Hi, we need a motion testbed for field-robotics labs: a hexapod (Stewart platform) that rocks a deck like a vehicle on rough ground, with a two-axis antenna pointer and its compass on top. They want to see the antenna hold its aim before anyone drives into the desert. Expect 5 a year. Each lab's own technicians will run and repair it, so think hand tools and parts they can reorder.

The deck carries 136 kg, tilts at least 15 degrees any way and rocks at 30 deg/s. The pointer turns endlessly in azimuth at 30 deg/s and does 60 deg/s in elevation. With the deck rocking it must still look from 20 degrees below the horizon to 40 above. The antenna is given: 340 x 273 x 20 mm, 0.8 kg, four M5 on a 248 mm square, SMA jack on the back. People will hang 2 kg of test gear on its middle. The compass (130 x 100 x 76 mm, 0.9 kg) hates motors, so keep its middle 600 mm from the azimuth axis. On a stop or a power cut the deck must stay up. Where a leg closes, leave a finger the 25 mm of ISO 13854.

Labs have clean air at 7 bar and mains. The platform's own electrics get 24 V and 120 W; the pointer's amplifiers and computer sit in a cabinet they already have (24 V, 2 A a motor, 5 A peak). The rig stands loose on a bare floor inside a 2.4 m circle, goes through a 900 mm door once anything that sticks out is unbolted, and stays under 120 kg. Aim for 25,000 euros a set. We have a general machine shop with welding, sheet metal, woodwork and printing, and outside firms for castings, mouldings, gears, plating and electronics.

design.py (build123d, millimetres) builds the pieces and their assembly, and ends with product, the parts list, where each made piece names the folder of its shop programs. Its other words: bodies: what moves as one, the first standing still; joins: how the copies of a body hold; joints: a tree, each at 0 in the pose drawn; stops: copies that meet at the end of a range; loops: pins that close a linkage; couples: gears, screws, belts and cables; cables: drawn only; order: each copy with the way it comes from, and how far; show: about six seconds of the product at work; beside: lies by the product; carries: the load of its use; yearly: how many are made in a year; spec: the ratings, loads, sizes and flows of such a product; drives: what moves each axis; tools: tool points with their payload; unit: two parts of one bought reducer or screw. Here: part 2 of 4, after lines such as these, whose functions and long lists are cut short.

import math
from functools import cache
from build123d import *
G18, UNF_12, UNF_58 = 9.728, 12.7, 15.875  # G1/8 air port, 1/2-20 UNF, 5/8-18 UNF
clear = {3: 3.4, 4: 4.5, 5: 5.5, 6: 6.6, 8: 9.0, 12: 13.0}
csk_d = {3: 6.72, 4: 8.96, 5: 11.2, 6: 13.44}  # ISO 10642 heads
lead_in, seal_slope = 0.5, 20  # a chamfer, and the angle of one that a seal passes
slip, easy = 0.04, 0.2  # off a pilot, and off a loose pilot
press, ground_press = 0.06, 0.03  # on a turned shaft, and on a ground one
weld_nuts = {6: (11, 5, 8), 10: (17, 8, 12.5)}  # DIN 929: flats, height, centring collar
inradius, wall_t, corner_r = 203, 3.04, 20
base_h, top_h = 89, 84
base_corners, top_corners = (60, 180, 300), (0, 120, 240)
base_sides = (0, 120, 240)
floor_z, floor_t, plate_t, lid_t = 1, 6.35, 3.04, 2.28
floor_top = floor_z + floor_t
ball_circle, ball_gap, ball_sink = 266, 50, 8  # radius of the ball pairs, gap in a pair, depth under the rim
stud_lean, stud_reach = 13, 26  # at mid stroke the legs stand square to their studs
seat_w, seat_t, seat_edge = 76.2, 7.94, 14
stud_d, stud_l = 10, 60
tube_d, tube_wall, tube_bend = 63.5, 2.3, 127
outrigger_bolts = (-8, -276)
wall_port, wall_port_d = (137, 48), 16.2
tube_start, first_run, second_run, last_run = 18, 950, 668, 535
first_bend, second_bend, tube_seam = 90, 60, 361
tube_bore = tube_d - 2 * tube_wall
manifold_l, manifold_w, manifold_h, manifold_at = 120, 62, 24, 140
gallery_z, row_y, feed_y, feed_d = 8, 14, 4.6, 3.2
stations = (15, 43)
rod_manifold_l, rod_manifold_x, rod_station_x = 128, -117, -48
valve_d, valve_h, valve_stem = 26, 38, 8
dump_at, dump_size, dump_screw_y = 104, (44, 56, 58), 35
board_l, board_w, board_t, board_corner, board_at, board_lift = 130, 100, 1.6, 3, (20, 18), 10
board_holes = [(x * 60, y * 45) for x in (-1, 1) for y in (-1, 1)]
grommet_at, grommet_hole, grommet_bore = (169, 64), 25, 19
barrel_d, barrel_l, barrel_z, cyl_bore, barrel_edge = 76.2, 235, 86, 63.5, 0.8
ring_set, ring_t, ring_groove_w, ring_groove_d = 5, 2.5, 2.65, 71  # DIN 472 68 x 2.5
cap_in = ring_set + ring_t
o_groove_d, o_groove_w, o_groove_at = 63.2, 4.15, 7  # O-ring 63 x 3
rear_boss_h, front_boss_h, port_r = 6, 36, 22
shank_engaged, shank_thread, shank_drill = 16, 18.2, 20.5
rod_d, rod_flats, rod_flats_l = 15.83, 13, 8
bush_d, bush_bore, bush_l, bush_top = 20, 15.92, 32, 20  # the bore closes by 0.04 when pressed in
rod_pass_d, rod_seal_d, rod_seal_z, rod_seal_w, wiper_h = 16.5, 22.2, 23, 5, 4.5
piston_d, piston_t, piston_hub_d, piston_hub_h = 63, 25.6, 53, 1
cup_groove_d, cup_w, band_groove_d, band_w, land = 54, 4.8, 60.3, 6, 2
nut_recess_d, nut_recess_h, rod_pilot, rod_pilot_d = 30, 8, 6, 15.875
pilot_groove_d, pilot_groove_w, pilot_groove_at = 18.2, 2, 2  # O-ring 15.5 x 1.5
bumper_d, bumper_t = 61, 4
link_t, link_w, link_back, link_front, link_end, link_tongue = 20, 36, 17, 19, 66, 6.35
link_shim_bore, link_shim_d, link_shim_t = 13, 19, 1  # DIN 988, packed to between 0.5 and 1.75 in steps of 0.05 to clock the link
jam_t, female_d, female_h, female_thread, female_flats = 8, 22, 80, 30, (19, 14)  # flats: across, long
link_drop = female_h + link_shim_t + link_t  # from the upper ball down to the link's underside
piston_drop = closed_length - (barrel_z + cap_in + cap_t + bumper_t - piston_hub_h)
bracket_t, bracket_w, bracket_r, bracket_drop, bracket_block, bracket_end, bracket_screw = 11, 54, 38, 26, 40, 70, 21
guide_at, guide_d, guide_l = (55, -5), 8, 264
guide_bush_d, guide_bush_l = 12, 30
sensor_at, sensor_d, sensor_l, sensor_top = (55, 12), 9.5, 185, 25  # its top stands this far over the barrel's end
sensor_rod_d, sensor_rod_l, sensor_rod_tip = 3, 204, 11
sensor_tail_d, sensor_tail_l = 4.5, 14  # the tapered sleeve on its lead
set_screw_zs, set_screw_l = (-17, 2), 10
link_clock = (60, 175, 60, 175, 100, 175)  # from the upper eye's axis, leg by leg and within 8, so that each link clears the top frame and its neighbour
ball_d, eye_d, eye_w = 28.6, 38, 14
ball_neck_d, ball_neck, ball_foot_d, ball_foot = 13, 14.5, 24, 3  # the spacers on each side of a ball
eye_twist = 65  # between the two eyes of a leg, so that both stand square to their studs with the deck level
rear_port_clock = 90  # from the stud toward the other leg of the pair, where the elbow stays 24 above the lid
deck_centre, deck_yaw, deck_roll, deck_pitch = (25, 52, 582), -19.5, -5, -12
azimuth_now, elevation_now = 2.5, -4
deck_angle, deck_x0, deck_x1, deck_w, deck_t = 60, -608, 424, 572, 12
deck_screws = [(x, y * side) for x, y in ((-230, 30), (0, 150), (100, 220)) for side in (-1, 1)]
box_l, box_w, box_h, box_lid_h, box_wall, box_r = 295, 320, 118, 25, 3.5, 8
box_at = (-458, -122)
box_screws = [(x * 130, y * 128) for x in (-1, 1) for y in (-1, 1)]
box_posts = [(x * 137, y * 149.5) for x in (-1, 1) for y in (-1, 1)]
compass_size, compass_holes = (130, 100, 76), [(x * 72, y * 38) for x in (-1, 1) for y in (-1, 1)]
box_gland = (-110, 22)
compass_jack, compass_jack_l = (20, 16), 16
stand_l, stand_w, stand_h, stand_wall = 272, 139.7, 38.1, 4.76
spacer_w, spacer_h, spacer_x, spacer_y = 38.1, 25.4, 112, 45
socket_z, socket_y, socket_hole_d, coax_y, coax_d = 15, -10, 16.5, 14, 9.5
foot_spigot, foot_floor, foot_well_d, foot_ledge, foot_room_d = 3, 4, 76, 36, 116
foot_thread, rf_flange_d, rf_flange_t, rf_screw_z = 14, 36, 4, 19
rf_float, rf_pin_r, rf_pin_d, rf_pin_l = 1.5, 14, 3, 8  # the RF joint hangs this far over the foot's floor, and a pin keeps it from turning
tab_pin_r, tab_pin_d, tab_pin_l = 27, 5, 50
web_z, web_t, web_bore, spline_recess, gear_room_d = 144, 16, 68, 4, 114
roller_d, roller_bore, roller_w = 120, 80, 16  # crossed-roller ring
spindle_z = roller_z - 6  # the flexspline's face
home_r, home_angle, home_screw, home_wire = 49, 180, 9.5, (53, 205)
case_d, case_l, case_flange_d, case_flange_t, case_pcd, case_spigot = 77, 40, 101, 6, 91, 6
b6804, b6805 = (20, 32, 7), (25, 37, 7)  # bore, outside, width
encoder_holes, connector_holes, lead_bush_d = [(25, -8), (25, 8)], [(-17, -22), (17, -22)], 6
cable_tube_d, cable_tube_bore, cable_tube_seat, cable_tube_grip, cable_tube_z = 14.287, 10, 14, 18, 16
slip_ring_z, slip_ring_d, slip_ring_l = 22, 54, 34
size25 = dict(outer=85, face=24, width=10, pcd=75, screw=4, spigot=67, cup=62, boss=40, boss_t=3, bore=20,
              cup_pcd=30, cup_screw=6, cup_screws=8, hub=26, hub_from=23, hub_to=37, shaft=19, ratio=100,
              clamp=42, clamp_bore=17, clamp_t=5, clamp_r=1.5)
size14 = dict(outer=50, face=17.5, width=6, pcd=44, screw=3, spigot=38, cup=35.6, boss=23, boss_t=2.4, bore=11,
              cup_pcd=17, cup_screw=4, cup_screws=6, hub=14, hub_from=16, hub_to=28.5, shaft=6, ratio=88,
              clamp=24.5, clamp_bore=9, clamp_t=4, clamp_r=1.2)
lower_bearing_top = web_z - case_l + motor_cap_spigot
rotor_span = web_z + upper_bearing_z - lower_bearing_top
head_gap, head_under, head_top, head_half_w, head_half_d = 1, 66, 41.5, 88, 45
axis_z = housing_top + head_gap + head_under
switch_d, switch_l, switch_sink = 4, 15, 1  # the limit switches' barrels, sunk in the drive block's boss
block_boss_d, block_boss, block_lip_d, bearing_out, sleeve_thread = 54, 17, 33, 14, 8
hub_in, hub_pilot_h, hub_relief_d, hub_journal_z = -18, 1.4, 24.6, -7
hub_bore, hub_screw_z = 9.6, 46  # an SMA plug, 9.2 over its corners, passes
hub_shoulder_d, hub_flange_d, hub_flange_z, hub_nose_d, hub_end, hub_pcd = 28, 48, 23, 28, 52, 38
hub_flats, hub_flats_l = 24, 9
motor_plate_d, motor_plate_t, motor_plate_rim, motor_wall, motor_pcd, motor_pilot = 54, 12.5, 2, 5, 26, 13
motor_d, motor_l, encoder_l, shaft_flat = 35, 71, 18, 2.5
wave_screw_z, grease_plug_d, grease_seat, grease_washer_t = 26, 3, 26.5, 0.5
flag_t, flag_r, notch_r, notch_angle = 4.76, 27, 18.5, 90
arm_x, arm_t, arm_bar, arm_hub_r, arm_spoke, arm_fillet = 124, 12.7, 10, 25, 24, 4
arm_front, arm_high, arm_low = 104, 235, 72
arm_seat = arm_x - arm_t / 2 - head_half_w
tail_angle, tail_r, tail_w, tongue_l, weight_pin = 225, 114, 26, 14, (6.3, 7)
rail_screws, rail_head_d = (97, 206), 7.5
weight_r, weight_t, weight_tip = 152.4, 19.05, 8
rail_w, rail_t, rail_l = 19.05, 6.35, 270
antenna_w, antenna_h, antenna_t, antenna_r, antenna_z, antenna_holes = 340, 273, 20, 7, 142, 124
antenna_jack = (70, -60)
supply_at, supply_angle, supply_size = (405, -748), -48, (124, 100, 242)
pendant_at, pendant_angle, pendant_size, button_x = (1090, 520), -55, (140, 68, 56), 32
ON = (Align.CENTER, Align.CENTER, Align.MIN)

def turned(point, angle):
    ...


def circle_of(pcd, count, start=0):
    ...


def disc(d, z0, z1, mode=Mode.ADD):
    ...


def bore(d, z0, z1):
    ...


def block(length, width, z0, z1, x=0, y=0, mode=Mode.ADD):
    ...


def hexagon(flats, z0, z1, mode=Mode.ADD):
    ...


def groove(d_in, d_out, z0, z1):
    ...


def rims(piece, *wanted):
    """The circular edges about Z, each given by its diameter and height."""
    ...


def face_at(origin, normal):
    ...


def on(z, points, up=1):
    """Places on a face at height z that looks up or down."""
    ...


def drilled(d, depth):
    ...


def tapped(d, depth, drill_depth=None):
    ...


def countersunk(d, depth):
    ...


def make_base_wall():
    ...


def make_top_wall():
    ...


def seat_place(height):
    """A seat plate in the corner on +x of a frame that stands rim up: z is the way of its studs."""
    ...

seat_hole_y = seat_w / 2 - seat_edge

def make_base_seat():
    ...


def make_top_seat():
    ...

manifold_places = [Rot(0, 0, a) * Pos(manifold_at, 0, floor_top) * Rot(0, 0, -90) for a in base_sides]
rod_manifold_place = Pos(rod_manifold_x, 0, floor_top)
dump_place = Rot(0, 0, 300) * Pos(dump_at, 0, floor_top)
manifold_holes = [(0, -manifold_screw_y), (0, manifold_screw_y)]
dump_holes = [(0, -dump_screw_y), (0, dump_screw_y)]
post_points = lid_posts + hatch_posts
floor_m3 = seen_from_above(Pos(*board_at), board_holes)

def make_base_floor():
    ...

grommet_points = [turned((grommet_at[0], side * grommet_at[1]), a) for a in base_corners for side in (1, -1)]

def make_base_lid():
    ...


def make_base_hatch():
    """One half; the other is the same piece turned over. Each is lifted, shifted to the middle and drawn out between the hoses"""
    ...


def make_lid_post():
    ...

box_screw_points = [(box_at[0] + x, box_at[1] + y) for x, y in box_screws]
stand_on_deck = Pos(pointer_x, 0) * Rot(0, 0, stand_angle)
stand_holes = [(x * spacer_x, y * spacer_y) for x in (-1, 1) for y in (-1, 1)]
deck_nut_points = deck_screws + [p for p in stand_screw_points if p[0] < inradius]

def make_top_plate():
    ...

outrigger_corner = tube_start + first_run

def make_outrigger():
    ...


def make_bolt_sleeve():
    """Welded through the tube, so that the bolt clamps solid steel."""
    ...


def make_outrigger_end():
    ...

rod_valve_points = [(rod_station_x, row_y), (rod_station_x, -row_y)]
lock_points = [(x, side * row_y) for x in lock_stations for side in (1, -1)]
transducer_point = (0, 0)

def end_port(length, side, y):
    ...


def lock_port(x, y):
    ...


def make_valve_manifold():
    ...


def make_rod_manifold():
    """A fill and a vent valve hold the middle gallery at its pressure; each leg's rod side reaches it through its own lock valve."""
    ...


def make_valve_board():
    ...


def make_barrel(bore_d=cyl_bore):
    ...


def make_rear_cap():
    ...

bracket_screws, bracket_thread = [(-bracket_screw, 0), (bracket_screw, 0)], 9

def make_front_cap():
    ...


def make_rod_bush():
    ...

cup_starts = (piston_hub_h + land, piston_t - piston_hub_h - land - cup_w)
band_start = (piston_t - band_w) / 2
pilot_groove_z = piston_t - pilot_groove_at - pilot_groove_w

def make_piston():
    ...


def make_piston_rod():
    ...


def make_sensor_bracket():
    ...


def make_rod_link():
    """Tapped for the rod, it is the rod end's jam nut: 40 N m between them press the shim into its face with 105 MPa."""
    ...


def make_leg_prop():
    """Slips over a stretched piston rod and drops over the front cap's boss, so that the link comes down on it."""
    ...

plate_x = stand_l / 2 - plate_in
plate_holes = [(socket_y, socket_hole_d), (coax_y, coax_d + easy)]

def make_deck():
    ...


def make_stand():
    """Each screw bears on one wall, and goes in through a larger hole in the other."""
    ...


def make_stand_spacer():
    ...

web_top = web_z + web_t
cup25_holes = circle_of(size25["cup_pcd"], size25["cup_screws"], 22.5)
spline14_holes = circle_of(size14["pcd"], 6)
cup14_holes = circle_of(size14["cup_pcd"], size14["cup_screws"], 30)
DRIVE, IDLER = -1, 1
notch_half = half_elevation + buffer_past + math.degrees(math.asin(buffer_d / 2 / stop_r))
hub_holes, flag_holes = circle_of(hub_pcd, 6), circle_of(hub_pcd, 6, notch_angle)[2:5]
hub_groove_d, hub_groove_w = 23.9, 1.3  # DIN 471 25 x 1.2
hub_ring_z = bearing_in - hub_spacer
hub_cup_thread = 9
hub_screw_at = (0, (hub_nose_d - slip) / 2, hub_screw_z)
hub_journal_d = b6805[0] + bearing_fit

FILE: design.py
def make_hub():
    with BuildPart() as hub:
        disc(size14["bore"] - slip, hub_in - hub_pilot_h, hub_in)
        disc(hub_relief_d, hub_in, hub_journal_z)
        disc(hub_journal_d, hub_journal_z, bearing_out)
        disc(hub_shoulder_d, bearing_out, hub_flange_z)
        disc(hub_flange_d, hub_flange_z, arm_seat)
        disc(hub_nose_d - slip, arm_seat, hub_end)
        chamfer(rims(hub, (size14["bore"] - slip, hub_in - hub_pilot_h), (hub_relief_d, hub_in)), 0.3)
        chamfer(rims(hub, (hub_nose_d - slip, hub_end)), 3)
        groove(hub_groove_d, hub_shoulder_d, hub_ring_z - hub_groove_w, hub_ring_z)
        bore(hub_bore, hub_in - hub_pilot_h, hub_end)
        with Locations(face_at(hub_screw_at, (0, 1, 0))):
            drilled(4, hub_screw_at[1])
        for side in (-1, 1):
            block(4, hub_nose_d, hub_end - hub_flats_l, hub_end, x=side * (hub_flats / 2 + 2), mode=Mode.SUBTRACT)
        for d, points in ((4, hub_holes), (3, flag_holes)):
            with on(arm_seat, points):
                drilled(d, arm_seat - hub_flange_z)
        with on(hub_in, cup14_holes, -1):
            tapped(4, hub_cup_thread)
    return hub.part


motor_holes = circle_of(motor_pcd, 4, 45)
key_way_at = (0, grease_seat, wave_screw_z - size14["face"] - size14["width"])


def make_motor_plate():
    with BuildPart() as plate:
        disc(motor_plate_d, -motor_plate_rim, motor_plate_t)
        bore(size14["outer"], -motor_plate_rim, 0)
        bore(size14["spigot"], 0, motor_plate_t - motor_wall)
        bore(motor_pilot, 0, motor_plate_t)
        chamfer(rims(plate, (motor_plate_d, motor_plate_t), (size14["outer"], -motor_plate_rim), (motor_pilot, motor_plate_t)), 0.4)
        with on(motor_plate_t, spline14_holes):
            drilled(clear[3], motor_plate_t)
        with on(motor_plate_t - motor_wall, motor_holes, -1):
            countersunk(3, motor_wall)
        split(bisect_by=face_at(key_way_at, (0, 1, 0)), keep=Keep.BOTTOM)
        with Locations(face_at(key_way_at, (0, 1, 0))):
            drilled(grease_plug_d, grease_seat - motor_pilot)  # on top, plugged: for grease, and the key of the wave generator's screw
    return plate.part


def make_limit_flag():
    """Lies under a hub's flange, and the stop pin runs in its notch. Just past each end of the range the notch uncovers a switch,
    and then its other flank meets the pin's buffer. The idler's pin is bare, and only keeps that arm from swinging round."""
    with BuildPart() as flag:
        with BuildSketch():
            Circle(flag_r)
            Polygon((0, 0), *[turned((2 * flag_r, 0), notch_angle + k * notch_half) for k in (-1, 0, 1)], align=None, mode=Mode.SUBTRACT)
            Circle(notch_r)
            Circle((hub_shoulder_d + easy) / 2, mode=Mode.SUBTRACT)
        extrude(amount=flag_t)
        with on(0, flag_holes, -1):
            countersunk(3, flag_t)
    return flag.part


def clamp_ring(size, holes):
    """Lies between the screws and a flexspline's boss; its rounded edge keeps clear of the diaphragm."""
    with BuildPart() as clamp:
        disc(size["clamp"], 0, size["clamp_t"])
        fillet(rims(clamp, (size["clamp"], 0)), size["clamp_r"])
        bore(size["clamp_bore"], 0, size["clamp_t"])
        with on(size["clamp_t"], holes):
            drilled(clear[size["cup_screw"]], size["clamp_t"])
    return clamp.part


def make_azimuth_clamp_ring():
    return clamp_ring(size25, cup25_holes)


def make_elevation_clamp_ring():
    return clamp_ring(size14, cup14_holes)


def on_tail(across, out):
    return turned((tail_r + out, across), tail_angle)


arm_corners = [(arm_front, arm_low), (arm_front, arm_high), on_tail(-tail_w / 2, 0), on_tail(tail_w / 2, 0)]
arm_slope = math.degrees(math.atan2(arm_high - arm_corners[2][1], arm_front - arm_corners[2][0]))
arm_pins = [on_tail(side * weight_pin[0], weight_pin[1]) for side in (-1, 1)]


def arm_outline():
    with BuildSketch() as windows:
        Polygon(*arm_corners, align=None)
        offset(amount=-arm_bar, kind=Kind.INTERSECTION)
        Rectangle(2 * arm_spoke, 200, rotation=arm_slope, mode=Mode.SUBTRACT)
        with Locations(on_tail(0, 0)):
            Rectangle(2 * arm_bar + 4, 100, rotation=tail_angle, mode=Mode.SUBTRACT)
        fillet(windows.vertices(), arm_fillet)
    with BuildSketch() as outline:
        Polygon(*arm_corners[:3], on_tail(-tail_w / 2, tongue_l), on_tail(tail_w / 2, tongue_l), arm_corners[3], align=None)
        Circle(arm_hub_r)
        add(windows.sketch, mode=Mode.SUBTRACT)
    return outline.sketch


def make_arm():
    """x is forward and y up."""
    with BuildPart() as arm:
        extrude(arm_outline(), arm_t, dir=(0, 0, 1))
        for d, points in ((hub_nose_d, [(0, 0)]), (clear[4], hub_holes), (4, arm_pins)):
            with on(arm_t, points):
                drilled(d, arm_t)
        with Locations(*[face_at((arm_front, y, arm_t / 2), (1, 0, 0)) for y in rail_screws]):
            drilled(clear[4], arm_bar + 1)
        with Locations(face_at((arm_front - arm_bar, rail_screws[1], arm_t / 2), (-1, 0, 0))):
            Cylinder(rail_head_d / 2, 2 * arm_bar, align=ON, mode=Mode.SUBTRACT)
    return arm.part


weight_pocket = (tail_w + 7, arm_t + 0.1, tongue_l + 1, 3.3)  # length, width, depth, corner
weight_pins = [(side * weight_pin[0], weight_pin[1]) for side in (-1, 1)]


def make_counterweight():
    with BuildPart() as weight:
        with BuildSketch() as outline:
            with Locations((0, -tail_r)):
                Circle(weight_r)
            split(bisect_by=Plane.ZX)
            fillet([v for v in outline.vertices() if abs(v.Y) < 0.01], weight_tip)
        extrude(amount=weight_t / 2, both=True)
        with BuildSketch(Plane.XZ):
            RectangleRounded(weight_pocket[0], weight_pocket[1], weight_pocket[3])
        extrude(amount=-weight_pocket[2], mode=Mode.SUBTRACT)
        with on(weight_t / 2, weight_pins):
            drilled(4, weight_t)
    return weight.part


rail_taps = [(0, y - antenna_z) for y in rail_screws]
rail_ends = [(0, -antenna_holes), (0, antenna_holes)]


def make_antenna_rail():
    with BuildPart() as rail:
        Box(rail_w, rail_l, rail_t, align=ON)
        with on(0, rail_ends, -1):
            countersunk(5, rail_t)
        with on(0, rail_taps, -1):
            drilled(4, rail_t)
    return rail.part


# ================================================================ standard parts
key_size = {3: 2.5, 4: 3, 5: 4, 6: 5, 8: 6, 10: 8}


def shank(part, d, length):
    disc(d, -length, 0)
    chamfer(rims(part, (d, -length)), min(0.12 * d, 0.6))


@cache
def cap_screw(d, length):  # ISO 4762
    head_d = {3: 5.5, 4: 7, 5: 8.5, 6: 10, 10: 16}[d]
    with BuildPart() as screw:
        shank(screw, d, length)
        disc(head_d, 0, d)
        chamfer(rims(screw, (head_d, d)), 0.08 * d)
        hexagon(key_size[d], 0.45 * d, d, Mode.SUBTRACT)
    return screw.part


@cache
def button_screw(d, length):  # ISO 7380
    head_d, head_h = {3: 5.7, 4: 7.6, 5: 9.5, 6: 10.5}[d], 0.55 * d
    with BuildPart() as screw:
        shank(screw, d, length)
        disc(head_d, 0, head_h)
        fillet(rims(screw, (head_d, head_h)), 0.8 * head_h)
        hexagon(0.62 * d, 0.4 * head_h, head_h, Mode.SUBTRACT)
    return screw.part


@cache
def flat_screw(d, length):  # ISO 10642
    with BuildPart() as screw:
        shank(screw, d, length)
        Cone(d / 2, csk_d[d] / 2, (csk_d[d] - d) / 2, align=(Align.CENTER, Align.CENTER, Align.MAX))
        hexagon(0.62 * d, -0.44 * d, 0, Mode.SUBTRACT)
    return screw.part


@cache
def set_screw(d, length):  # ISO 4026
    with BuildPart() as screw:
        shank(screw, d, length)
        hexagon(d / 2, -d / 2, 0, Mode.SUBTRACT)
    return screw.part


def hex_bolt(d, length):  # ISO 4017
    with BuildPart() as bolt:
        shank(bolt, d, length)
        hexagon(1.5 * d, 0, 0.625 * d)
    return bolt.part


def round_head_bolt(d, length):
    with BuildPart() as bolt:
        shank(bolt, d, length)
        disc(32, 0, 7)
        fillet(rims(bolt, (32, 7)), 6)
        hexagon(8, 2, 7, Mode.SUBTRACT)
    return bolt.part


@cache
def nut(d, flats, height, collar=0):
    with BuildPart() as part:
        hexagon(flats, 0, height)
        if collar:
            disc(0.9 * flats, height, height + collar)
        bore(d, 0, height + collar)
    return part.part


@cache
def weld_nut(d):
    flats, height, collar_d = weld_nuts[d]
    with BuildPart() as part:
        hexagon(flats, 0, height)
        disc(collar_d, -0.12 * d, 0)
        bore(d, -d, height)
    return part.part


@cache
def ring(d_in, d_out, height, edge=0):
    with BuildPart() as part:
        disc(d_out, 0, height)
        bore(d_in, 0, height)
        if edge:
            chamfer(part.edges().filter_by(GeomType.CIRCLE), edge)
    return part.part


@cache
def split_ring(d_in, d_out, height):
    with BuildPart() as part:
        add(ring(d_in, d_out, height))
        block(d_out / 2, d_out / 6, 0, height, x=d_out / 2, mode=Mode.SUBTRACT)
    return part.part


@cache
def circlip(groove_d, height, back, lug):
    """DIN 471 as it sits in its groove, with the widths of its back and its lugs; DIN 472 has them negative, toward the axis."""
    r, gap, ear = groove_d / 2, groove_d / 10, 0.8 * abs(lug)
    with BuildPart() as clip:
        with BuildSketch():
            with Locations((-back / 4 if back > 0 else 0, 0)):
                Circle(r + max(0.75 * back, 0))
            with Locations((-back / 4 if back < 0 else 0, 0)):
                Circle(r + min(0.75 * back, 0), mode=Mode.SUBTRACT)
        extrude(amount=height)
        add(ring(*sorted((groove_d, groove_d + 2 * lug)), height) & Solid.make_box(groove_d, gap + 2 * ear, height, Plane((0, -gap / 2 - ear, 0))))
        block(groove_d, gap, 0, height, x=r, mode=Mode.SUBTRACT)
        with on(height, [(math.sqrt((r + 0.55 * lug) ** 2 - (gap + ear) ** 2 / 4), side * (gap + ear) / 2) for side in (-1, 1)]):
            drilled(0.4 * abs(lug), height)
    return clip.part


@cache
def dowel(d, length):  # ISO 2338
    with BuildPart() as pin:
        disc(d, 0, length)
        chamfer(pin.edges().filter_by(GeomType.CIRCLE), d / 10)
    return pin.part


@cache
def spring_pin(d, length):  # ISO 8752, as it sits in its hole
    with BuildPart() as pin:
        add(ring(0.6 * d, d + 0.04, length, 0.3))
        block(d / 2, 0.3, 0, length, x=d / 2, mode=Mode.SUBTRACT)
    return pin.part


@cache
def race(size, outer):
    d_in, d_out, width = size
    parting = d_in + 0.32 * (d_out - d_in) if d_in < roller_bore else (d_in + d_out) / 2 - 0.5
    return ring(parting + 0.5, d_out, width, 0.3) if outer else ring(d_in, parting, width, 0.3)


@cache
def o_ring(d_in, cord):
    with BuildPart() as part:
        Torus((d_in + cord) / 2, cord / 2)
    return part.part


@cache
def lip_seal(d_in, d_out, width):
    """A U-cup, open toward +z, its lips drawn 0.35 into what they seal."""
    a, b = d_in / 2, d_out / 2
    with BuildPart() as seal:
        with BuildSketch(Plane.XZ):
            Polygon((a + 0.2, 0), (b - 0.2, 0), (b + 0.35, width), (b - 1, width), ((a + b) / 2, 0.45 * width), (a + 1, width), (a - 0.35, width), align=None)
        revolve(axis=Axis.Z)
    return seal.part


@cache
def shaft_seal(d_in, d_out, width):
    """Its rubber rim is 0.3 over its bore, and its lip is drawn 0.35 into the shaft."""
    a, b = d_in / 2, d_out / 2 + 0.15
    with BuildPart() as seal:
        with BuildSketch(Plane.XZ):
            Polygon((a + 1.2, 0), (b - 0.3, 0), (b, 0.3), (b, width), (b - 1, width), (b - 1.2, 0.4 * width), (a + 0.8, width), (a - 0.35, width), align=None)
        revolve(axis=Axis.Z)
    return seal.part


def make_v_ring():
    """Grips the cable tube, and its lip is drawn 0.3 into the face under it."""
    a = cable_tube_d / 2 - 0.15
    with BuildPart() as seal:
        with BuildSketch(Plane.XZ):
            Polygon((a, 1.5), (a + 3, -0.3), (a + 3.4, 0.1), (a + 1, 2), (a + 3.2, 2), (a + 3.2, 4.5), (a, 4.5), align=None)
        revolve(axis=Axis.Z)
    return seal.part


def make_joint_ball():
    """The ball of a rod end with its two hardened spacers; the longer one stands on the seat."""
    with BuildPart() as ball:
        Sphere(ball_d / 2)
        disc(ball_neck_d, -ball_neck, ball_neck)
        with Locations((0, 0, ball_foot - stud_reach)):
            Cone(ball_foot_d / 2, ball_neck_d / 2, stud_reach - ball_foot - ball_neck, align=ON)
        disc(ball_foot_d, -stud_reach, ball_foot - stud_reach)
        bore(stud_d + 0.1, -stud_reach, ball_neck)
    return ball.part


def joint_eye(shank_d, length, thread_depth=0):
    """The housing of a rod end: the stud lies along x, the shank along z."""
    with BuildPart() as eye:
        Cylinder(eye_d / 2, eye_w, rotation=(0, 90, 0))
        chamfer(eye.edges().filter_by(GeomType.CIRCLE), 1.5)
        with Locations((0, 0, 16)):
            Cone(eye_w / 2 - 0.5, shank_d / 2, 16, align=ON)
        disc(shank_d, 32, length)
        Sphere(ball_d / 2 + 0.03, mode=Mode.SUBTRACT)
        if thread_depth:
            bore(UNF_12, length - thread_depth, length)
            for side in (-1, 1):
                block(4, shank_d, length - female_flats[1], length, x=side * (female_flats[0] / 2 + 2), mode=Mode.SUBTRACT)
    return eye.part


male_l = barrel_z + cap_in - rear_boss_h + shank_engaged
fitting_thread, fitting_l, elbow_up, elbow_out = 6, 16, 16, 24
restrictor_d, banjo_bore = 3, 5


def air_stem(part):
    shank(part, G18, fitting_thread)


@cache
def straight_fitting(hose):
    """Round, with its face seal under it; a key goes in through its mouth."""
    with BuildPart() as fitting:
        air_stem(fitting)
        disc(13, 0, fitting_l - 2)
        disc(11, 0, fitting_l)
        bore(hose, fitting_l - 12, fitting_l)
        hexagon(5, -fitting_thread, fitting_l - 12, Mode.SUBTRACT)
    return fitting.part


@cache
def elbow(hose, orifice=restrictor_d):
    """A banjo: its body swivels on a hollow screw, which a key turns from above."""
    with BuildPart() as fitting:
        air_stem(fitting)
        disc(13.5, 0, 3)
        disc(14, 3, elbow_up + 7.5)
        disc(13, 0, elbow_up + 11)
        hexagon(5, elbow_up + 7, elbow_up + 11, Mode.SUBTRACT)
        with Locations(face_at((0, 0, elbow_up), (1, 0, 0))):
            Cylinder(hose / 2 + 2.6, elbow_out, align=ON)
            Cylinder(2.4, elbow_out, align=ON, mode=Mode.SUBTRACT)
        with Locations(face_at((elbow_out, 0, elbow_up), (1, 0, 0))):
            drilled(hose, 14)
        bore(banjo_bore, 0, elbow_up + 3)
        bore(orifice, -fitting_thread, 0)
    return fitting.part


def make_silencer():
    with BuildPart() as silencer:
        air_stem(silencer)
        disc(13, 0, 9)
        chamfer(rims(silencer, (13, 9)), 1)
        hexagon(5, 5, 9, Mode.SUBTRACT)
    return silencer.part


def make_port_plug():
    with BuildPart() as plug:
        air_stem(plug)
        disc(13, 0, 3)
        hexagon(5, -2, 3, Mode.SUBTRACT)
    return plug.part


@cache
def make_poppet_valve():
    with BuildPart() as valve:
        shank(valve, 8, valve_stem)
        disc(valve_d, 0, valve_h - 4)
        hexagon(17, valve_h - 4, valve_h)
        chamfer(rims(valve, (valve_d, valve_h - 4)), 1.5)
        bore(4.5, -valve_stem, 3)
        groove(15.2, 22.4, 0, 2)
    return valve.part


transducer_h = 36


def make_transducer():
    with BuildPart() as sensor:
        air_stem(sensor)
        hexagon(17, 0, 8)
        disc(18, 8, transducer_h)
    return sensor.part


dump_ports = [(0, 41), (-14, gallery_z), (14, gallery_z), (0, 24)]  # y, z of the inlet, the two outlets and the exhaust


def make_dump_valve():
    length, width, height = dump_size
    with BuildPart() as valve:
        block(30, 2 * dump_screw_y + 12, 0, 6)
        block(length, width, 0, 50)
        block(24, 30, 50, height)
        with on(6, dump_holes):
            drilled(clear[5], 6)
        with Locations(*[face_at((length / 2, y, z), (1, 0, 0)) for y, z in dump_ports]):
            drilled(G18, 9)
    return valve.part


def panel_part(front_d, front_l, back_l, way=0, neck=16):
    """A part with a threaded neck, for a hole in a wall whose outside is z = 0."""
    with BuildPart() as part:
        disc(neck, -back_l, 0)
        hexagon(neck + 3, 0, 5)
        disc(neck - 1, 5, front_l)
        disc(front_d, front_l - 10, front_l)
        chamfer(rims(part, (front_d, front_l)), 2)
        if way:
            bore(way, -back_l, front_l)
    return part.part


socket_l, socket_back = 26, 12  # the pointer's two, with their plugs


def make_stop_pendant():
    length, width, height = pendant_size
    with BuildPart() as pendant:
        block(length, width, 0, height)
        fillet(pendant.edges().filter_by(Axis.Z), 8)
        fillet(pendant.edges().group_by(Axis.Z)[-1], 3)
        with Locations(face_at((-length / 2, 0, height / 3), (-1, 0, 0))):
            Cylinder(9, 20, align=ON)
    return pendant.part


def push_button(d, height):
    with BuildPart() as button:
        disc(22, 0, height)
        disc(d, height - 10, height)
        fillet(rims(button, (d, height)), d / 8)
    return button.part


def make_gland():
    with BuildPart() as gland:
        disc(12, -8, 0)
        hexagon(15, 0, 3.5)
        disc(12, 3.5, 5.5)
        disc(16.7, 5.5, 22)
        chamfer(rims(gland, (16.7, 22)), 2.3)
        bore(6.5, -8, 22)
    return gland.part


def make_grommet():
    with BuildPart() as grommet:
        disc(grommet_hole + 4, lid_t, lid_t + 2)
        disc(grommet_hole, 0, lid_t)
        with Locations((0, 0, -2)):
            Cone(grommet_hole / 2 - 0.5, grommet_hole / 2 + 0.8, 2, align=ON)
        bore(grommet_bore, -2, lid_t + 2)
    return grommet.part


@cache
def lead_bush(hole, way, length):
    with BuildPart() as bush:
        disc(hole + 0.3, 0, length)
        chamfer(rims(bush, (hole + 0.3, 0), (hole + 0.3, length)), lead_in)
        bore(way, 0, length)
    return bush.part


def make_standoff():
    with BuildPart() as standoff:
        shank(standoff, 3, 5)
        hexagon(5.5, 0, board_lift)
        bore(3, 3, board_lift)
    return standoff.part


def make_tube_plug():
    with BuildPart() as plug:
        disc(tube_d, 0, 7)
        fillet(rims(plug, (tube_d, 7)), 6)
        disc(tube_bore + 0.8, -14, 0)
        chamfer(rims(plug, (tube_bore + 0.8, -14)), 1.5)
        bore(tube_bore - 8, -14, 3)
    return plug.part


def make_sensor_head():
    """The potentiometer's body, which holds its track."""
    with BuildPart() as head:
        disc(sensor_d - slip, -sensor_l, 0)
        chamfer(head.edges().filter_by(GeomType.CIRCLE), 1)
        with Locations((0, 0, -sensor_l - sensor_tail_l)):
            Cone(sensor_tail_d / 2, sensor_d / 2 - 1.2, sensor_tail_l, align=ON)
        bore(sensor_rod_d + 0.1, 7 - sensor_l, 0)
    return head.part


def make_sensor_rod():
    with BuildPart() as rod:
        disc(sensor_rod_d, -sensor_rod_l, sensor_rod_tip)
    return rod.part


def make_guide_rod():
    with BuildPart() as rod:
        disc(guide_d, -guide_l, 0)
        chamfer(rod.edges().filter_by(GeomType.CIRCLE), lead_in)
        bore(4, -10, 0)
    return rod.part


def box_shell(height, floor_first):
    with BuildPart() as shell:
        with BuildSketch():
            RectangleRounded(box_l, box_w, box_r)
        extrude(amount=height)
        fillet(shell.edges().group_by(Axis.Z)[0 if floor_first else -1], 2)
        with BuildSketch(Plane.XY.offset(box_wall if floor_first else 0)):
            RectangleRounded(box_l - 2 * box_wall, box_w - 2 * box_wall, box_r - box_wall)
            with Locations(*box_posts):
                RectangleRounded(15, 15, 4, mode=Mode.SUBTRACT)
        extrude(amount=height - box_wall, mode=Mode.SUBTRACT)
    return shell.part


box_base_h, box_boss_h = box_h - box_lid_h, 14


def make_box():
    with BuildPart() as box:
        add(box_shell(box_base_h, True))
        with Locations(*compass_holes):
            Cylinder(6, box_boss_h, align=ON)
        for z, points in ((box_base_h, box_posts), (box_boss_h, compass_holes)):
            with on(z, points):
                drilled(4, 10)
        with on(box_wall, box_screws):
            drilled(clear[4], box_wall)
        with Locations(face_at((box_gland[0], box_w / 2, box_gland[1]), (0, 1, 0))):
            drilled(12.2, box_wall)
    return box.part


def make_box_lid():
    with BuildPart() as lid:
        add(box_shell(box_lid_h, False))
        with on(box_lid_h, box_posts):
            drilled(clear[4], box_lid_h)
            drilled(8, box_lid_h - 12)
    return lid.part


def make_compass():
    length, width, height = compass_size
    with BuildPart() as compass:
        block(length, width, 0, height)
        fillet(compass.edges().filter_by(Axis.Z), 6)
        block(length + 28, width, 0, 4)
        with on(4, compass_holes):
            drilled(clear[4], 4)
        with Locations(face_at((-length / 2, *compass_jack), (-1, 0, 0))):
            drilled(8, 10)
    return compass.part


def make_compass_connector():
    with BuildPart() as connector:
        shank(connector, 8, 8)
        hexagon(13, 0, 5)
        disc(12, 5, compass_jack_l)
        chamfer(rims(connector, (12, compass_jack_l)), 1)
    return connector.part


def circular_spline(size):
    with BuildPart() as spline:
        disc(size["outer"] - slip / 2, size["face"], size["face"] + size["width"])
        disc(size["spigot"] - slip / 2, size["face"] - 2, size["face"])
        chamfer(rims(spline, (size["outer"] - slip / 2, size["face"] + size["width"])), 0.3)
        bore(size["cup"] + 0.2, size["face"] - 2, size["face"] + size["width"])
        with on(size["face"] + size["width"], circle_of(size["pcd"], 6)):
            drilled(clear[size["screw"]], size["width"])
    return spline.part


def flexspline(size, holes):
    with BuildPart() as cup:
        disc(size["boss"], 0, size["boss_t"])
        disc(size["cup"], size["boss_t"] - 0.8, size["face"] + size["width"])
        bore(size["cup"] - 1.2, size["boss_t"], size["face"] + size["width"])
        bore(size["bore"], 0, size["boss_t"])
        chamfer(rims(cup, (size["bore"], 0)), 0.3)
        with on(size["boss_t"], holes):
            drilled(clear[size["cup_screw"]], size["boss_t"])
    return cup.part


def wave_generator(size, screw_z=None):
    with BuildPart() as wave:
        disc(size["cup"] - 1.4, size["face"], size["face"] + size["width"])
        disc(size["hub"], size["hub_from"], size["hub_to"])
        bore(size["shaft"], size["hub_from"], size["hub_to"])
        chamfer(rims(wave, (size["shaft"], size["hub_to"])), 0.2)
        if screw_z:
            with Locations(face_at((0, size["hub"] / 2, screw_z), (0, 1, 0))):
                drilled(3, size["hub"] / 2)
    return wave.part


disc_hub_r, disc_screw_z = 13.5, -10


def make_encoder_disc():
    with BuildPart() as wheel:
        disc(2 * disc_hub_r, -13, -2)
        disc(40, -7, -6)
        bore(b6804[0] + slip, -13, -2)
        with Locations(face_at((-disc_hub_r, 0, disc_screw_z), (-1, 0, 0))):
            drilled(3, disc_hub_r)
    return wheel.part


def make_encoder_head():
    with BuildPart() as head:
        block(14, 24, -13, 0, x=22)
        bore(42, -7.6, -5.4)
        with on(0, encoder_holes):
            drilled(3.2, 13)
    return head.part


def make_slip_ring_stator():
    with BuildPart() as stator:
        disc(slip_ring_d, 0, slip_ring_l)
        block(12, 2, slip_ring_l, slip_ring_l + 8, y=tab_pin_r - 6)
        block(12, 14, slip_ring_l + 6, slip_ring_l + 8, y=tab_pin_r)
        block(tab_pin_d + easy, 12, slip_ring_l + 6, slip_ring_l + 8, y=tab_pin_r + 3, mode=Mode.SUBTRACT)
        bore(22.2, 0, slip_ring_l)
    return stator.part


collar_z = slip_ring_l + 4


def make_slip_ring_rotor():
    with BuildPart() as rotor:
        disc(22, 0, slip_ring_l + 8)
        disc(30, slip_ring_l + 0.3, slip_ring_l + 8)
        bore(cable_tube_d + slip, 0, slip_ring_l + 8)
        with Locations(face_at((-15, 0, collar_z), (-1, 0, 0))):
            drilled(4, 15)
    return rotor.part


rf_stem, rf_collar_d = 8, 22


def make_rf_stator():
    """Hangs on its rotor and follows the cable tube's run-out. Its jack stands out under the foot, and is turned by hand until the slot finds the pin."""
    with BuildPart() as stator:
        disc(rf_flange_d, rf_float, rf_float + rf_flange_t)
        disc(20, rf_float, 10)
        disc(8, -foot_floor - rf_stem, rf_float)
        bore(6.1, 4, 10)
        block(rf_pin_d + easy, 8, rf_float, rf_float + rf_flange_t, y=rf_pin_r + 1.5, mode=Mode.SUBTRACT)
    return stator.part


def make_rf_rotor():
    """Its collar takes the cable tube, and its jack lies in the tube's bore."""
    seat = cable_tube_z - foot_floor
    with BuildPart() as rotor:
        disc(6, 4.1, seat)
        disc(rf_collar_d, 10.2, seat + 5.8)
        bore(cable_tube_d + slip, seat, seat + 5.8)
        disc(6.35, seat, seat + 8)
        with Locations(face_at((-rf_collar_d / 2, 0, rf_screw_z - foot_floor), (-1, 0, 0))):
            drilled(3, 5)
    return rotor.part


connector_y, connector_h, connector_flange = -26, 26, 3


def make_column_connector():
    with BuildPart() as connector:
        block(41, 12, -connector_flange, 0, y=connector_y + 2)
        block(26, 8, -connector_h, 0, y=connector_y)
        with on(0, connector_holes):
            drilled(clear[3], connector_flange)
    return connector.part


def make_home_switch():
    with BuildPart() as switch:
        block(11, 26, 0, 5)
        block(11, 9, 5, 26)
        block(5, 9, 16, 26, mode=Mode.SUBTRACT)
        with on(5, [(0, -home_screw), (0, home_screw)]):
            drilled(3.2, 5)
    return switch.part


def make_limit_switch():
    """Sees the flag 2 mm before its nose. The notch, or a broken lead, stops the axis."""
    with BuildPart() as switch:
        disc(switch_d - slip, 0, switch_l)
        chamfer(rims(switch, (switch_d - slip, switch_l)), 0.3)
    return switch.part


def make_motor():
    with BuildPart() as motor:
        disc(motor_pilot - slip / 2, -2, 0)
        disc(motor_d, 0, motor_l)
        disc(32, motor_l, motor_l + encoder_l)
        chamfer(rims(motor, (motor_d, motor_l), (32, motor_l + encoder_l)), 1)
        bore(6.2, -2, 12)
        with on(0, motor_holes, -1):
            drilled(3, 6)
    return motor.part


def make_motor_shaft():
    with BuildPart() as shaft:
        disc(size14["shaft"] - 0.01, -20, 11.9)
        block(6, 2, -20, -4, y=shaft_flat + 1, mode=Mode.SUBTRACT)
    return shaft.part


antenna_screws = [(x * arm_x, y * antenna_holes) for x in (-1, 1) for y in (-1, 1)]


def make_antenna():
    with BuildPart() as antenna:
        with BuildSketch():
            RectangleRounded(antenna_w, antenna_h, antenna_r)
        extrude(amount=antenna_t)
        fillet(antenna.edges().group_by(Axis.Z)[-1], 3)
        with on(0, antenna_screws, -1):
            drilled(5, 9)
        with on(0, [antenna_jack], -1):
            Cylinder(4.5, 12, align=ON)  # SMA jack
    return antenna.part


coax_out, hub_stem_d, hub_stem_l = 48, hub_bore - 0.1, 12


def make_coax_elbow():
    """Its lead is plugged on first; then it slides into the hub without turning."""
    with BuildPart() as fitting:
        disc(hub_stem_d, -hub_stem_l, 0)
        hexagon(13, 0, 7)
        disc(10, 7, coax_out - 6)
        hexagon(11, coax_out - 22, coax_out - 14)
        block(12, 12, coax_out - 6, coax_out + 6)
        with Locations(face_at((0, 0, coax_out), (0, 1, 0))):
            Cylinder(4, 16, align=ON)
    return fitting.part


def make_hub_plug():
    with BuildPart() as plug:
        disc(hub_stem_d, -hub_stem_l, 0)
        disc(20, 0, 4)
        fillet(rims(plug, (20, 4)), 3.5)
    return plug.part


terminal_lift, terminal_h, cord_at = 12, 24, (42, 225)


def make_supply():
    length, width, height = supply_size
    with BuildPart() as supply:
        block(length, width, 0, height)
        for side in (-1, 1):
            block(length - 36, 6, 0, height, x=2, y=side * width / 2, mode=Mode.SUBTRACT)
        for y in (-28, 0, 28):
            block(16, 16, 0, height, x=length / 2, y=y, mode=Mode.SUBTRACT)
        for x in (-51, -46):
            block(2, 4, 0, height, x=x, y=-width / 2, mode=Mode.SUBTRACT)
        block(60, 64, height, height + terminal_lift)
        with Locations(face_at((length / 2, *cord_at), (1, 0, 0))):
            Cylinder(7.5, 10, align=ON)
    return supply.part


def make_supply_terminals():
    with BuildPart() as terminals:
        block(24, 44, 0, terminal_h)
        for y in (-11, 0, 11):
            block(24, 2, 12, terminal_h, y=y, mode=Mode.SUBTRACT)
    return terminals.part


def floor_plug(length, width):
    """A plug that lies on the floor along x, its lead at -x."""
    with BuildPart() as plug:
        block(length, width, 0, width, x=length / 2)
        fillet(plug.edges().filter_by(Axis.X), width / 4)
        groove_x = 0.6 * length
        block(2, width, width - 1.5, width, x=groove_x, mode=Mode.SUBTRACT)
    return plug.part


# ================================================================ places
FLIP = Rot(180, 0, 0)


def up(z):
    return Pos(0, 0, z)


def spots(place, z, points, way=1):
    return [place * Pos(x, y, z) * (FLIP if way < 0 else Location()) for x, y in points]


def point(place, x=0, y=0, z=0):
    return (place * Pos(x, y, z)).position


def heading(place, x=0, y=0, z=1):
    return (point(place, x, y, z) - place.position).normalized()


def platform_at(centre, yaw, roll, pitch_angle):
    """The plane of the upper balls."""
    return Pos(*centre) * Rot(0, pitch_angle, 0) * Rot(roll, 0, 0) * Rot(0, 0, yaw)


def along(origin, axis, stud):
    return Plane(origin, x_dir=stud - axis * stud.dot(axis), z_dir=axis).location


def ball_place(frame, height, corner, side):
    return frame * Rot(0, 0, corner) * seat_place(height) * Pos(side * ball_gap / 2, seat_hole_y, stud_reach + seat_t / 2)


def top_frame_at(platform):
    return platform * up(top_h - ball_sink) * FLIP


pairs = [(corner, side) for corner in base_corners for side in (1, -1)]
LEGS = range(1, 7)


def upper_balls_at(platform):
    return [ball_place(top_frame_at(platform), top_h, -corner - 60 * side, side) for corner, side in pairs]


platform = platform_at(deck_centre, deck_yaw, deck_roll, deck_pitch)
top_frame = top_frame_at(platform)
lower_balls = [ball_place(Location(), base_h, corner, side) for corner, side in pairs]
upper_balls = upper_balls_at(platform)
leg_lengths = [(b.position - a.position).length for a, b in zip(lower_balls, upper_balls)]
leg_axes = [(b.position - a.position).normalized() for a, b in zip(lower_balls, upper_balls)]
leg_frames = [along(a.position, u, heading(a)) for a, u in zip(lower_balls, leg_axes)]
stud_twists = [math.degrees(math.atan2(heading(b).dot(heading(f, 0, 1, 0)), heading(b).dot(heading(f, 1, 0, 0)))) for f, b in zip(leg_frames, upper_balls)]
lower_eyes = [f * Rot(0, 0, (twist - side * eye_twist) / 2) for f, twist, (_, side) in zip(leg_frames, stud_twists, pairs)]
upper_eyes = [eye * up(length) * Rot(0, 0, side * eye_twist) * FLIP for eye, length, (_, side) in zip(lower_eyes, leg_lengths, pairs)]
barrels = [eye * Rot(0, 0, side * eye_twist + clock) * up(barrel_z) for eye, clock, (_, side) in zip(lower_eyes, link_clock, pairs)]
rear_caps = [eye * Rot(0, 0, -side * rear_port_clock) * up(barrel_z + cap_in) for eye, (_, side) in zip(lower_eyes, pairs)]
front_caps = [b * up(barrel_l - cap_in) for b in barrels]
brackets = [b * up(barrel_l) for b in barrels]
pistons = [b * up(length - piston_drop - barrel_z) for b, length in zip(barrels, leg_lengths)]
links = [b * up(length - link_drop - barrel_z) for b, length in zip(barrels, leg_lengths)]
rear_elbows = [c * Pos(port_r, 0, 0) * Rot(0, 0, 180 + side * rear_port_clock) * FLIP for c, (_, side) in zip(rear_caps, pairs)]
front_elbows = [c * Pos(0, port_r, 0) * Rot(0, 0, 90) for c in front_caps]

sides = [Rot(0, 0, a) for a in base_sides]
outriggers = [s * Pos(inradius + tube_d / 2, tube_start, tube_d / 2) * Rot(0, 0, -90) for s in sides]
outrigger_ends = [o * Pos(outrigger_corner, -tube_seam) * Rot(0, 0, -first_bend) for o in outriggers]
outrigger_tips = [o * Pos(second_run - tube_seam, 0) * Rot(0, 0, -second_bend) * Pos(last_run, 0) for o in outrigger_ends]
OUT = Rot(0, 90, 0)  # turns z to x
wall_ports = [s * Pos(inradius, *wall_port) * OUT for s in sides]  # host plug, stop pendant, air inlet
board_place = Pos(*board_at, floor_top + board_lift)


def port(place, length, side, y):
    return place * end_port(length, side, y).location


work_ports = [port(manifold_places[(corner + 60 * side) % 360 // 120], manifold_l, side, 0) for corner, side in pairs]
supply_ports = [port(m, manifold_l, side, row_y) for m in manifold_places for side in (1, -1)]

dump_port_places = [dump_place * Pos(dump_size[0] / 2, y, z) * OUT for y, z in dump_ports]
rod_supply_port = port(rod_manifold_place, rod_manifold_l, -1, row_y)
hose_ports = work_ports + supply_ports[:4] + [supply_ports[5], rod_supply_port] + dump_port_places[:3]
exhaust_ports = [port(m, manifold_l, side, -row_y) for m in manifold_places for side in (1, -1)] + [port(rod_manifold_place, rod_manifold_l, -1, -row_y), dump_port_places[3]]
plugged_ports = [port(rod_manifold_place, rod_manifold_l, side, 0) for side in (1, -1)] + [supply_ports[4]]
outlet_places = [rod_manifold_place * lock_port(*p).location for p in lock_points]
transducer_place = rod_manifold_place * Pos(*transducer_point, manifold_h)


def valve_places(station, row):
    return [p for m in manifold_places for p in spots(m, manifold_h, [(side * stations[station], row * row_y) for side in (-1, 1)])]


deck = platform * up(top_h - ball_sink) * Rot(0, 0, deck_angle)
box = deck * Pos(*box_at, deck_t)
gland_place = box * Pos(box_gland[0], box_w / 2, box_gland[1]) * Rot(-90, 0, 0)
compass = box * up(box_boss_h)
jack_place = compass * Pos(-compass_size[0] / 2, *compass_jack) * Rot(0, -90, 0)
stand = deck * stand_on_deck * up(deck_t + spacer_h)
column = stand * up(stand_h)
socket_plate = stand * Pos(plate_x, 0, stand_wall) * Rot(0, 0, 180)
socket_places = [socket_plate * Pos(0, y, socket_z) * Rot(0, -90, 0) * Rot(0, 0, 30) for y, _ in plate_holes]
turning = column * Rot(0, 0, azimuth_now)
motor_cap = column * up(web_z - case_l)
rotor = column * up(lower_bearing_top)
reducer25 = turning * up(spindle_z) * FLIP
home_switch = column * Rot(0, 0, home_angle) * Pos(home_r, 0, web_top)
head = turning * up(axis_z)
tilting = head * Rot(-elevation_now, 0, 0)


def side_of(place, side):
    """On a flat of the head: z outward and y up."""
    return place * Plane((side * head_half_w, 0, 0), x_dir=(0, side, 0), z_dir=(side, 0, 0)).location


blocks = [side_of(head, side) for side in (DRIVE, IDLER)]
hubs = [side_of(tilting, side) for side in (DRIVE, IDLER)]
spline14 = blocks[0] * up(hub_in) * Rot(0, 180, 0)
cup14 = hubs[0] * up(hub_in) * FLIP
motor_plate = spline14 * up(size14["face"] + size14["width"])
motor = motor_plate * up(motor_plate_t)
grease_port = motor_plate * face_at(key_way_at, (0, 1, 0)).location
flags = [h * up(hub_flange_z - flag_t) for h in hubs]
arms = [tilting * Plane((side * arm_x + arm_t / 2, 0, 0), x_dir=(0, -1, 0), z_dir=(-1, 0, 0)).location for side in (DRIVE, IDLER)]
weights = [a * Pos(*on_tail(0, 0), arm_t / 2) * Rot(0, 0, tail_angle - 90) for a in arms]
rails = [tilting * Pos(side * arm_x, -arm_front, antenna_z) * Rot(90, 0, 0) for side in (DRIVE, IDLER)]
antenna = tilting * Pos(0, -arm_front - rail_t, antenna_z) * Rot(90, 0, 0)
supply = Pos(*supply_at) * Rot(0, 0, supply_angle)
terminals = supply * Pos(14, 0, supply_size[2] + terminal_lift)
compass_plug = Pos(-345, -412) * Rot(0, 0, 178)
pointer_plug = Pos(-724, -456) * Rot(0, 0, 200)
air_plug = Pos(130, 640) * Rot(0, 0, 100)
host_plug = Pos(520, 330) * Rot(0, 0, 30)
mains_plug = Pos(500, -1095) * Rot(0, 0, -10)
pendant = Pos(*pendant_at) * Rot(0, 0, pendant_angle)
prop_places = [Pos(600 + 45 * k, 0) for k in range(6)]  # stood on the floor until they are needed

if __name__ == "__main__":
    base_wall, top_wall, base_seat, top_seat, lid_post = make_base_wall(), make_top_wall(), make_base_seat(), make_top_seat(), make_lid_post()
    outrigger, outrigger_end, tube_plug = make_outrigger(), make_outrigger_end(), make_tube_plug()
    valve_manifold, valve, silencer = make_valve_manifold(), make_poppet_valve(), make_silencer()
    barrel, rear_cap, front_cap, bush, piston, rod = make_barrel(), make_rear_cap(), make_front_cap(), make_rod_bush(), make_piston(), make_piston_rod()
    bracket, link, sensor_head, sensor_rod = make_sensor_bracket(), make_rod_link(), make_sensor_head(), make_sensor_rod()
    guide_rod, guide_bush = make_guide_rod(), ring(guide_d + 0.05, guide_bush_d + ground_press, guide_bush_l, lead_in)
    ball, male_eye, female_eye, sleeve = make_joint_ball(), joint_eye(UNF_58, male_l), joint_eye(female_d, female_h, female_thread), make_bolt_sleeve()
    grommet, standoff, spacer, hub, arm = make_grommet(), make_standoff(), make_stand_spacer(), make_hub(), make_arm()
    weight, rail, limit_switch, flag = make_counterweight(), make_antenna_rail(), make_limit_switch(), make_limit_flag()
    hatch, port_plug, leg_prop = make_base_hatch(), make_port_plug(), make_leg_prop()
    cap_ring, piston_seal = circlip(ring_groove_d, ring_t, -6.1, -7.8), lip_seal(cup_groove_d, cyl_bore, cup_w - 0.3)
    locknut, washer12, bolt_hex, bolt_round = nut(12, 18, 10.8, 3.6), ring(13, 24, 2.5), hex_bolt(12, 90), round_head_bolt(12, 90)
    behind_seat = [b * up(-stud_reach - seat_t) * FLIP for b in lower_balls + upper_balls]
    bolt_places = [[s * Pos(inradius + tube_d, y, tube_d / 2) * OUT for s in sides] for y in outrigger_bolts]
    behind_wall = [b * up(-tube_d - wall_t) * FLIP for row in bolt_places for b in row]
    rotor_bearings = [rotor * up(-b6804[2]), rotor * up(rotor_span)]

    assembly = Compound(children=[
        up(floor_z) * make_base_floor(),  # Base floor-1
        *[Rot(0, 0, a) * base_wall for a in base_corners],  # Base wall
        *[Rot(0, 0, a) * seat_place(base_h) * base_seat for a in base_corners],  # Base seat
        up(base_h) * make_base_lid(),  # Base lid-1
        *[p * hatch for p in (up(base_h), up(base_h + lid_t) * FLIP)],  # Base hatch
        *[Pos(*p, floor_top) * lid_post for p in post_points],  # Lid post
        *[p * flat_screw(5, 16) for p in spots(Location(), floor_z, post_points, -1)],  # Post screw
        *[p * button_screw(5, 10) for p in spots(Location(), base_h + lid_t, post_points)],  # Lid screw
        *[Pos(*p, base_h) * grommet for p in grommet_points],  # Grommet
        *[o * outrigger for o in outriggers],  # Outrigger
        *[o * outrigger_end for o in outrigger_ends],  # Outrigger end
        *[p * FLIP * sleeve for row in bolt_places for p in row],  # Bolt sleeve
        *[p * OUT * tube_plug for p in [o * Rot(0, 0, 180) for o in outriggers] + outrigger_tips],  # Tube plug
        *[p * bolt_round for p in bolt_places[0]],  # Pivot bolt
        *[p * bolt_hex for p in bolt_places[1]],  # Outrigger bolt
        *[p * washer12 for p in behind_wall],  # Outrigger washer
        *[p * up(2.5) * locknut for p in behind_wall],  # Outrigger nut

        *[m * valve_manifold for m in manifold_places],  # Valve manifold
        rod_manifold_place * make_rod_manifold(),  # Rod manifold-1
        *[p * cap_screw(5, 30) for m in (*manifold_places, rod_manifold_place) for p in spots(m, manifold_h, manifold_holes)],  # Manifold screw
        *[p * valve for p in valve_places(0, 1)],  # Fine fill valve
        *[p * valve for p in valve_places(1, 1)],  # Coarse fill valve
        *[p * valve for p in valve_places(0, -1)],  # Fine vent valve
        *[p * valve for p in valve_places(1, -1)],  # Coarse vent valve
        *[p * valve for p in spots(rod_manifold_place, manifold_h, rod_valve_points)],  # Rod side valve
        *[p * valve for p in spots(rod_manifold_place, manifold_h, lock_points)],  # Rod lock valve
        dump_place * make_dump_valve(),  # Dump valve-1
        *[p * cap_screw(5, 12) for p in spots(dump_place, 6, dump_holes)],  # Dump valve screw
        *[p * straight_fitting(8) for p in hose_ports],  # Hose fitting
        *[p * silencer for p in exhaust_ports],  # Silencer
        *[p * port_plug for p in plugged_ports],  # Port plug
        *[p * elbow(6, banjo_bore) for p in outlet_places],  # Rod line fitting
        transducer_place * make_transducer(),  # Pressure transducer-1
        *[Pos(*p, floor_top) * standoff for p in floor_m3],  # Board standoff
        board_place * make_valve_board(),  # Valve board-1
        *[p * cap_screw(3, 6) for p in spots(board_place, board_t, board_holes)],  # Board screw
        wall_ports[0] * panel_part(19, 24, 14),  # Host socket-1
        wall_ports[1] * panel_part(19, 24, 14),  # Pendant socket-1
        wall_ports[2] * panel_part(17, 24, 14, 8),  # Air inlet-1
        *[p * up(-wall_t) * FLIP * nut(16, 19, 4) for p in wall_ports],  # Panel nut

        *[b * ball for b in lower_balls],  # Lower ball
        *[b * ball for b in upper_balls],  # Upper ball
        *[b * up(ball_neck) * cap_screw(stud_d, stud_l) for b in lower_balls],  # Lower stud
        *[b * up(ball_neck) * cap_screw(stud_d, stud_l) for b in upper_balls],  # Upper stud
        *[p * weld_nut(stud_d) for p in behind_seat],  # Weld nut
        *[e * male_eye for e in lower_eyes],  # Lower joint
        *[c * up(-rear_boss_h) * FLIP * nut(UNF_58, 23.8, jam_t) for c in rear_caps],  # Lower jam nut
        *[b * barrel for b in barrels],  # Barrel
        *[c * rear_cap for c in rear_caps],  # Rear cap
        *[c * front_cap for c in front_caps],  # Front cap
        *[p * cap_ring for r, f in zip(rear_caps, front_caps) for p in (r * Rot(0, 0, 90) * FLIP, f)],  # Retaining ring
        *[p * up(o_groove_at + o_groove_w / 2) * o_ring(63, 3) for r, f in zip(rear_caps, front_caps) for p in (r, f * FLIP)],  # Cap seal
        *[c * up(bush_top - bush_l) * bush for c in front_caps],  # Rod bush
        *[c * up(rod_seal_z + rod_seal_w) * FLIP * lip_seal(rod_d, rod_seal_d, rod_seal_w - 0.3) for c in front_caps],  # Rod seal
        *[c * up(front_boss_h - wiper_h) * shaft_seal(rod_d, rod_seal_d, wiper_h) for c in front_caps],  # Rod wiper
        *[p * elbow(8) for p in rear_elbows],  # Rear elbow
        *[p * elbow(6) for p in front_elbows],  # Front elbow
        *[b * bracket for b in brackets],  # Sensor bracket
        *[p * cap_screw(4, 25) for b in brackets for p in spots(b, bracket_t, bracket_screws)],  # Bracket screw
        *[b * Pos(*guide_at, bracket_t - guide_bush_l) * guide_bush for b in brackets],  # Guide bush
        *[b * Pos(*sensor_at, sensor_top) * sensor_head for b in brackets],  # Sensor head
        *[b * Pos(*sensor_at, z) * Rot(-90, 0, 0) * up((sensor_d - slip) / 2 + set_screw_l) * set_screw(4, set_screw_l) for b in brackets for z in set_screw_zs],  # Sensor set screw
        *[p * piston for p in pistons],  # Piston
        *[p * q * piston_seal for p in pistons for q in (up(cup_starts[0] + cup_w) * FLIP, up(cup_starts[1]))],  # Piston seal
        *[p * up(band_start + 0.05) * split_ring(band_groove_d, cyl_bore - 0.15, band_w - 0.1) for p in pistons],  # Wear band
        *[p * up(z) * ring(piston_hub_d + 0.1, bumper_d, bumper_t) for p in pistons for z in (piston_hub_h - bumper_t, piston_t - piston_hub_h)],  # Bumper
        *[p * up(pilot_groove_z + pilot_groove_w / 2) * o_ring(15.5, 1.5) for p in pistons],  # Pilot seal
        *[p * up(nut_recess_h) * FLIP * nut(UNF_12, 19, jam_t) for p in pistons],  # Piston nut
        *[p * up(piston_t - rod_pilot) * rod for p in pistons],  # Piston rod
        *[p * link for p in links],  # Rod link
        *[p * up(link_t) * ring(link_shim_bore, link_shim_d, link_shim_t) for p in links],  # Link shim
        *[p * Pos(*sensor_at) * sensor_rod for p in links],  # Sensor rod
        *[p * Pos(*sensor_at) * q * nut(sensor_rod_d, 5.5, 2.4) for p in links for q in (FLIP, up(link_tongue))],  # Sensor nut
        *[p * Pos(*guide_at) * guide_rod for p in links],  # Guide rod
        *[p * Pos(*guide_at, link_tongue) * button_screw(4, 14) for p in links],  # Link screw
        *[e * female_eye for e in upper_eyes],  # Upper joint

        platform * up(top_h - ball_sink - plate_t) * make_top_plate(),  # Top plate-1
        *[top_frame * Rot(0, 0, a) * top_wall for a in top_corners],  # Top wall
        *[top_frame * Rot(0, 0, a) * seat_place(top_h) * top_seat for a in top_corners],  # Top seat
        deck * make_deck(),  # Deck-1
        *[p * ring(6.4, 12, 1.6) for p in spots(deck, deck_t, deck_screws)],  # Deck washer
        *[p * button_screw(6, 25) for p in spots(deck, deck_t + 1.6, deck_screws)],  # Deck screw
        *[p * weld_nut(6) for p in spots(deck, -plate_t, deck_nut_points, -1)],  # Deck nut
        box * make_box(),  # Box-1
        box * up(box_base_h) * make_box_lid(),  # Box lid-1
        *[p * cap_screw(4, 20) for p in spots(box, box_base_h + 12, box_posts)],  # Box lid screw
        *[p * button_screw(4, 25) for p in spots(box, box_wall, box_screws)],  # Box screw
        *[p * ring(4.3, 9, 0.8) for p in spots(deck, 0, box_screw_points, -1)],  # Box washer
        *[p * nut(4, 7, 3.2, 1.8) for p in spots(deck, -0.8, box_screw_points, -1)],  # Box nut
        compass * make_compass(),  # Compass-1
        jack_place * make_compass_connector(),  # Compass connector-1
        *[p * cap_screw(4, 12) for p in spots(box, box_boss_h + 4, compass_holes)],  # Compass screw
        gland_place * make_gland(),  # Box gland-1
        gland_place * up(-box_wall) * FLIP * nut(12, 17, 4),  # Gland nut-1
        stand * make_stand(),  # Stand-1
        *[stand * Pos(side * spacer_x, 0, -spacer_h) * spacer for side in (-1, 1)],  # Stand spacer
        *[p * cap_screw(6, 55) for p in spots(stand, stand_wall, stand_holes)],  # Stand screw
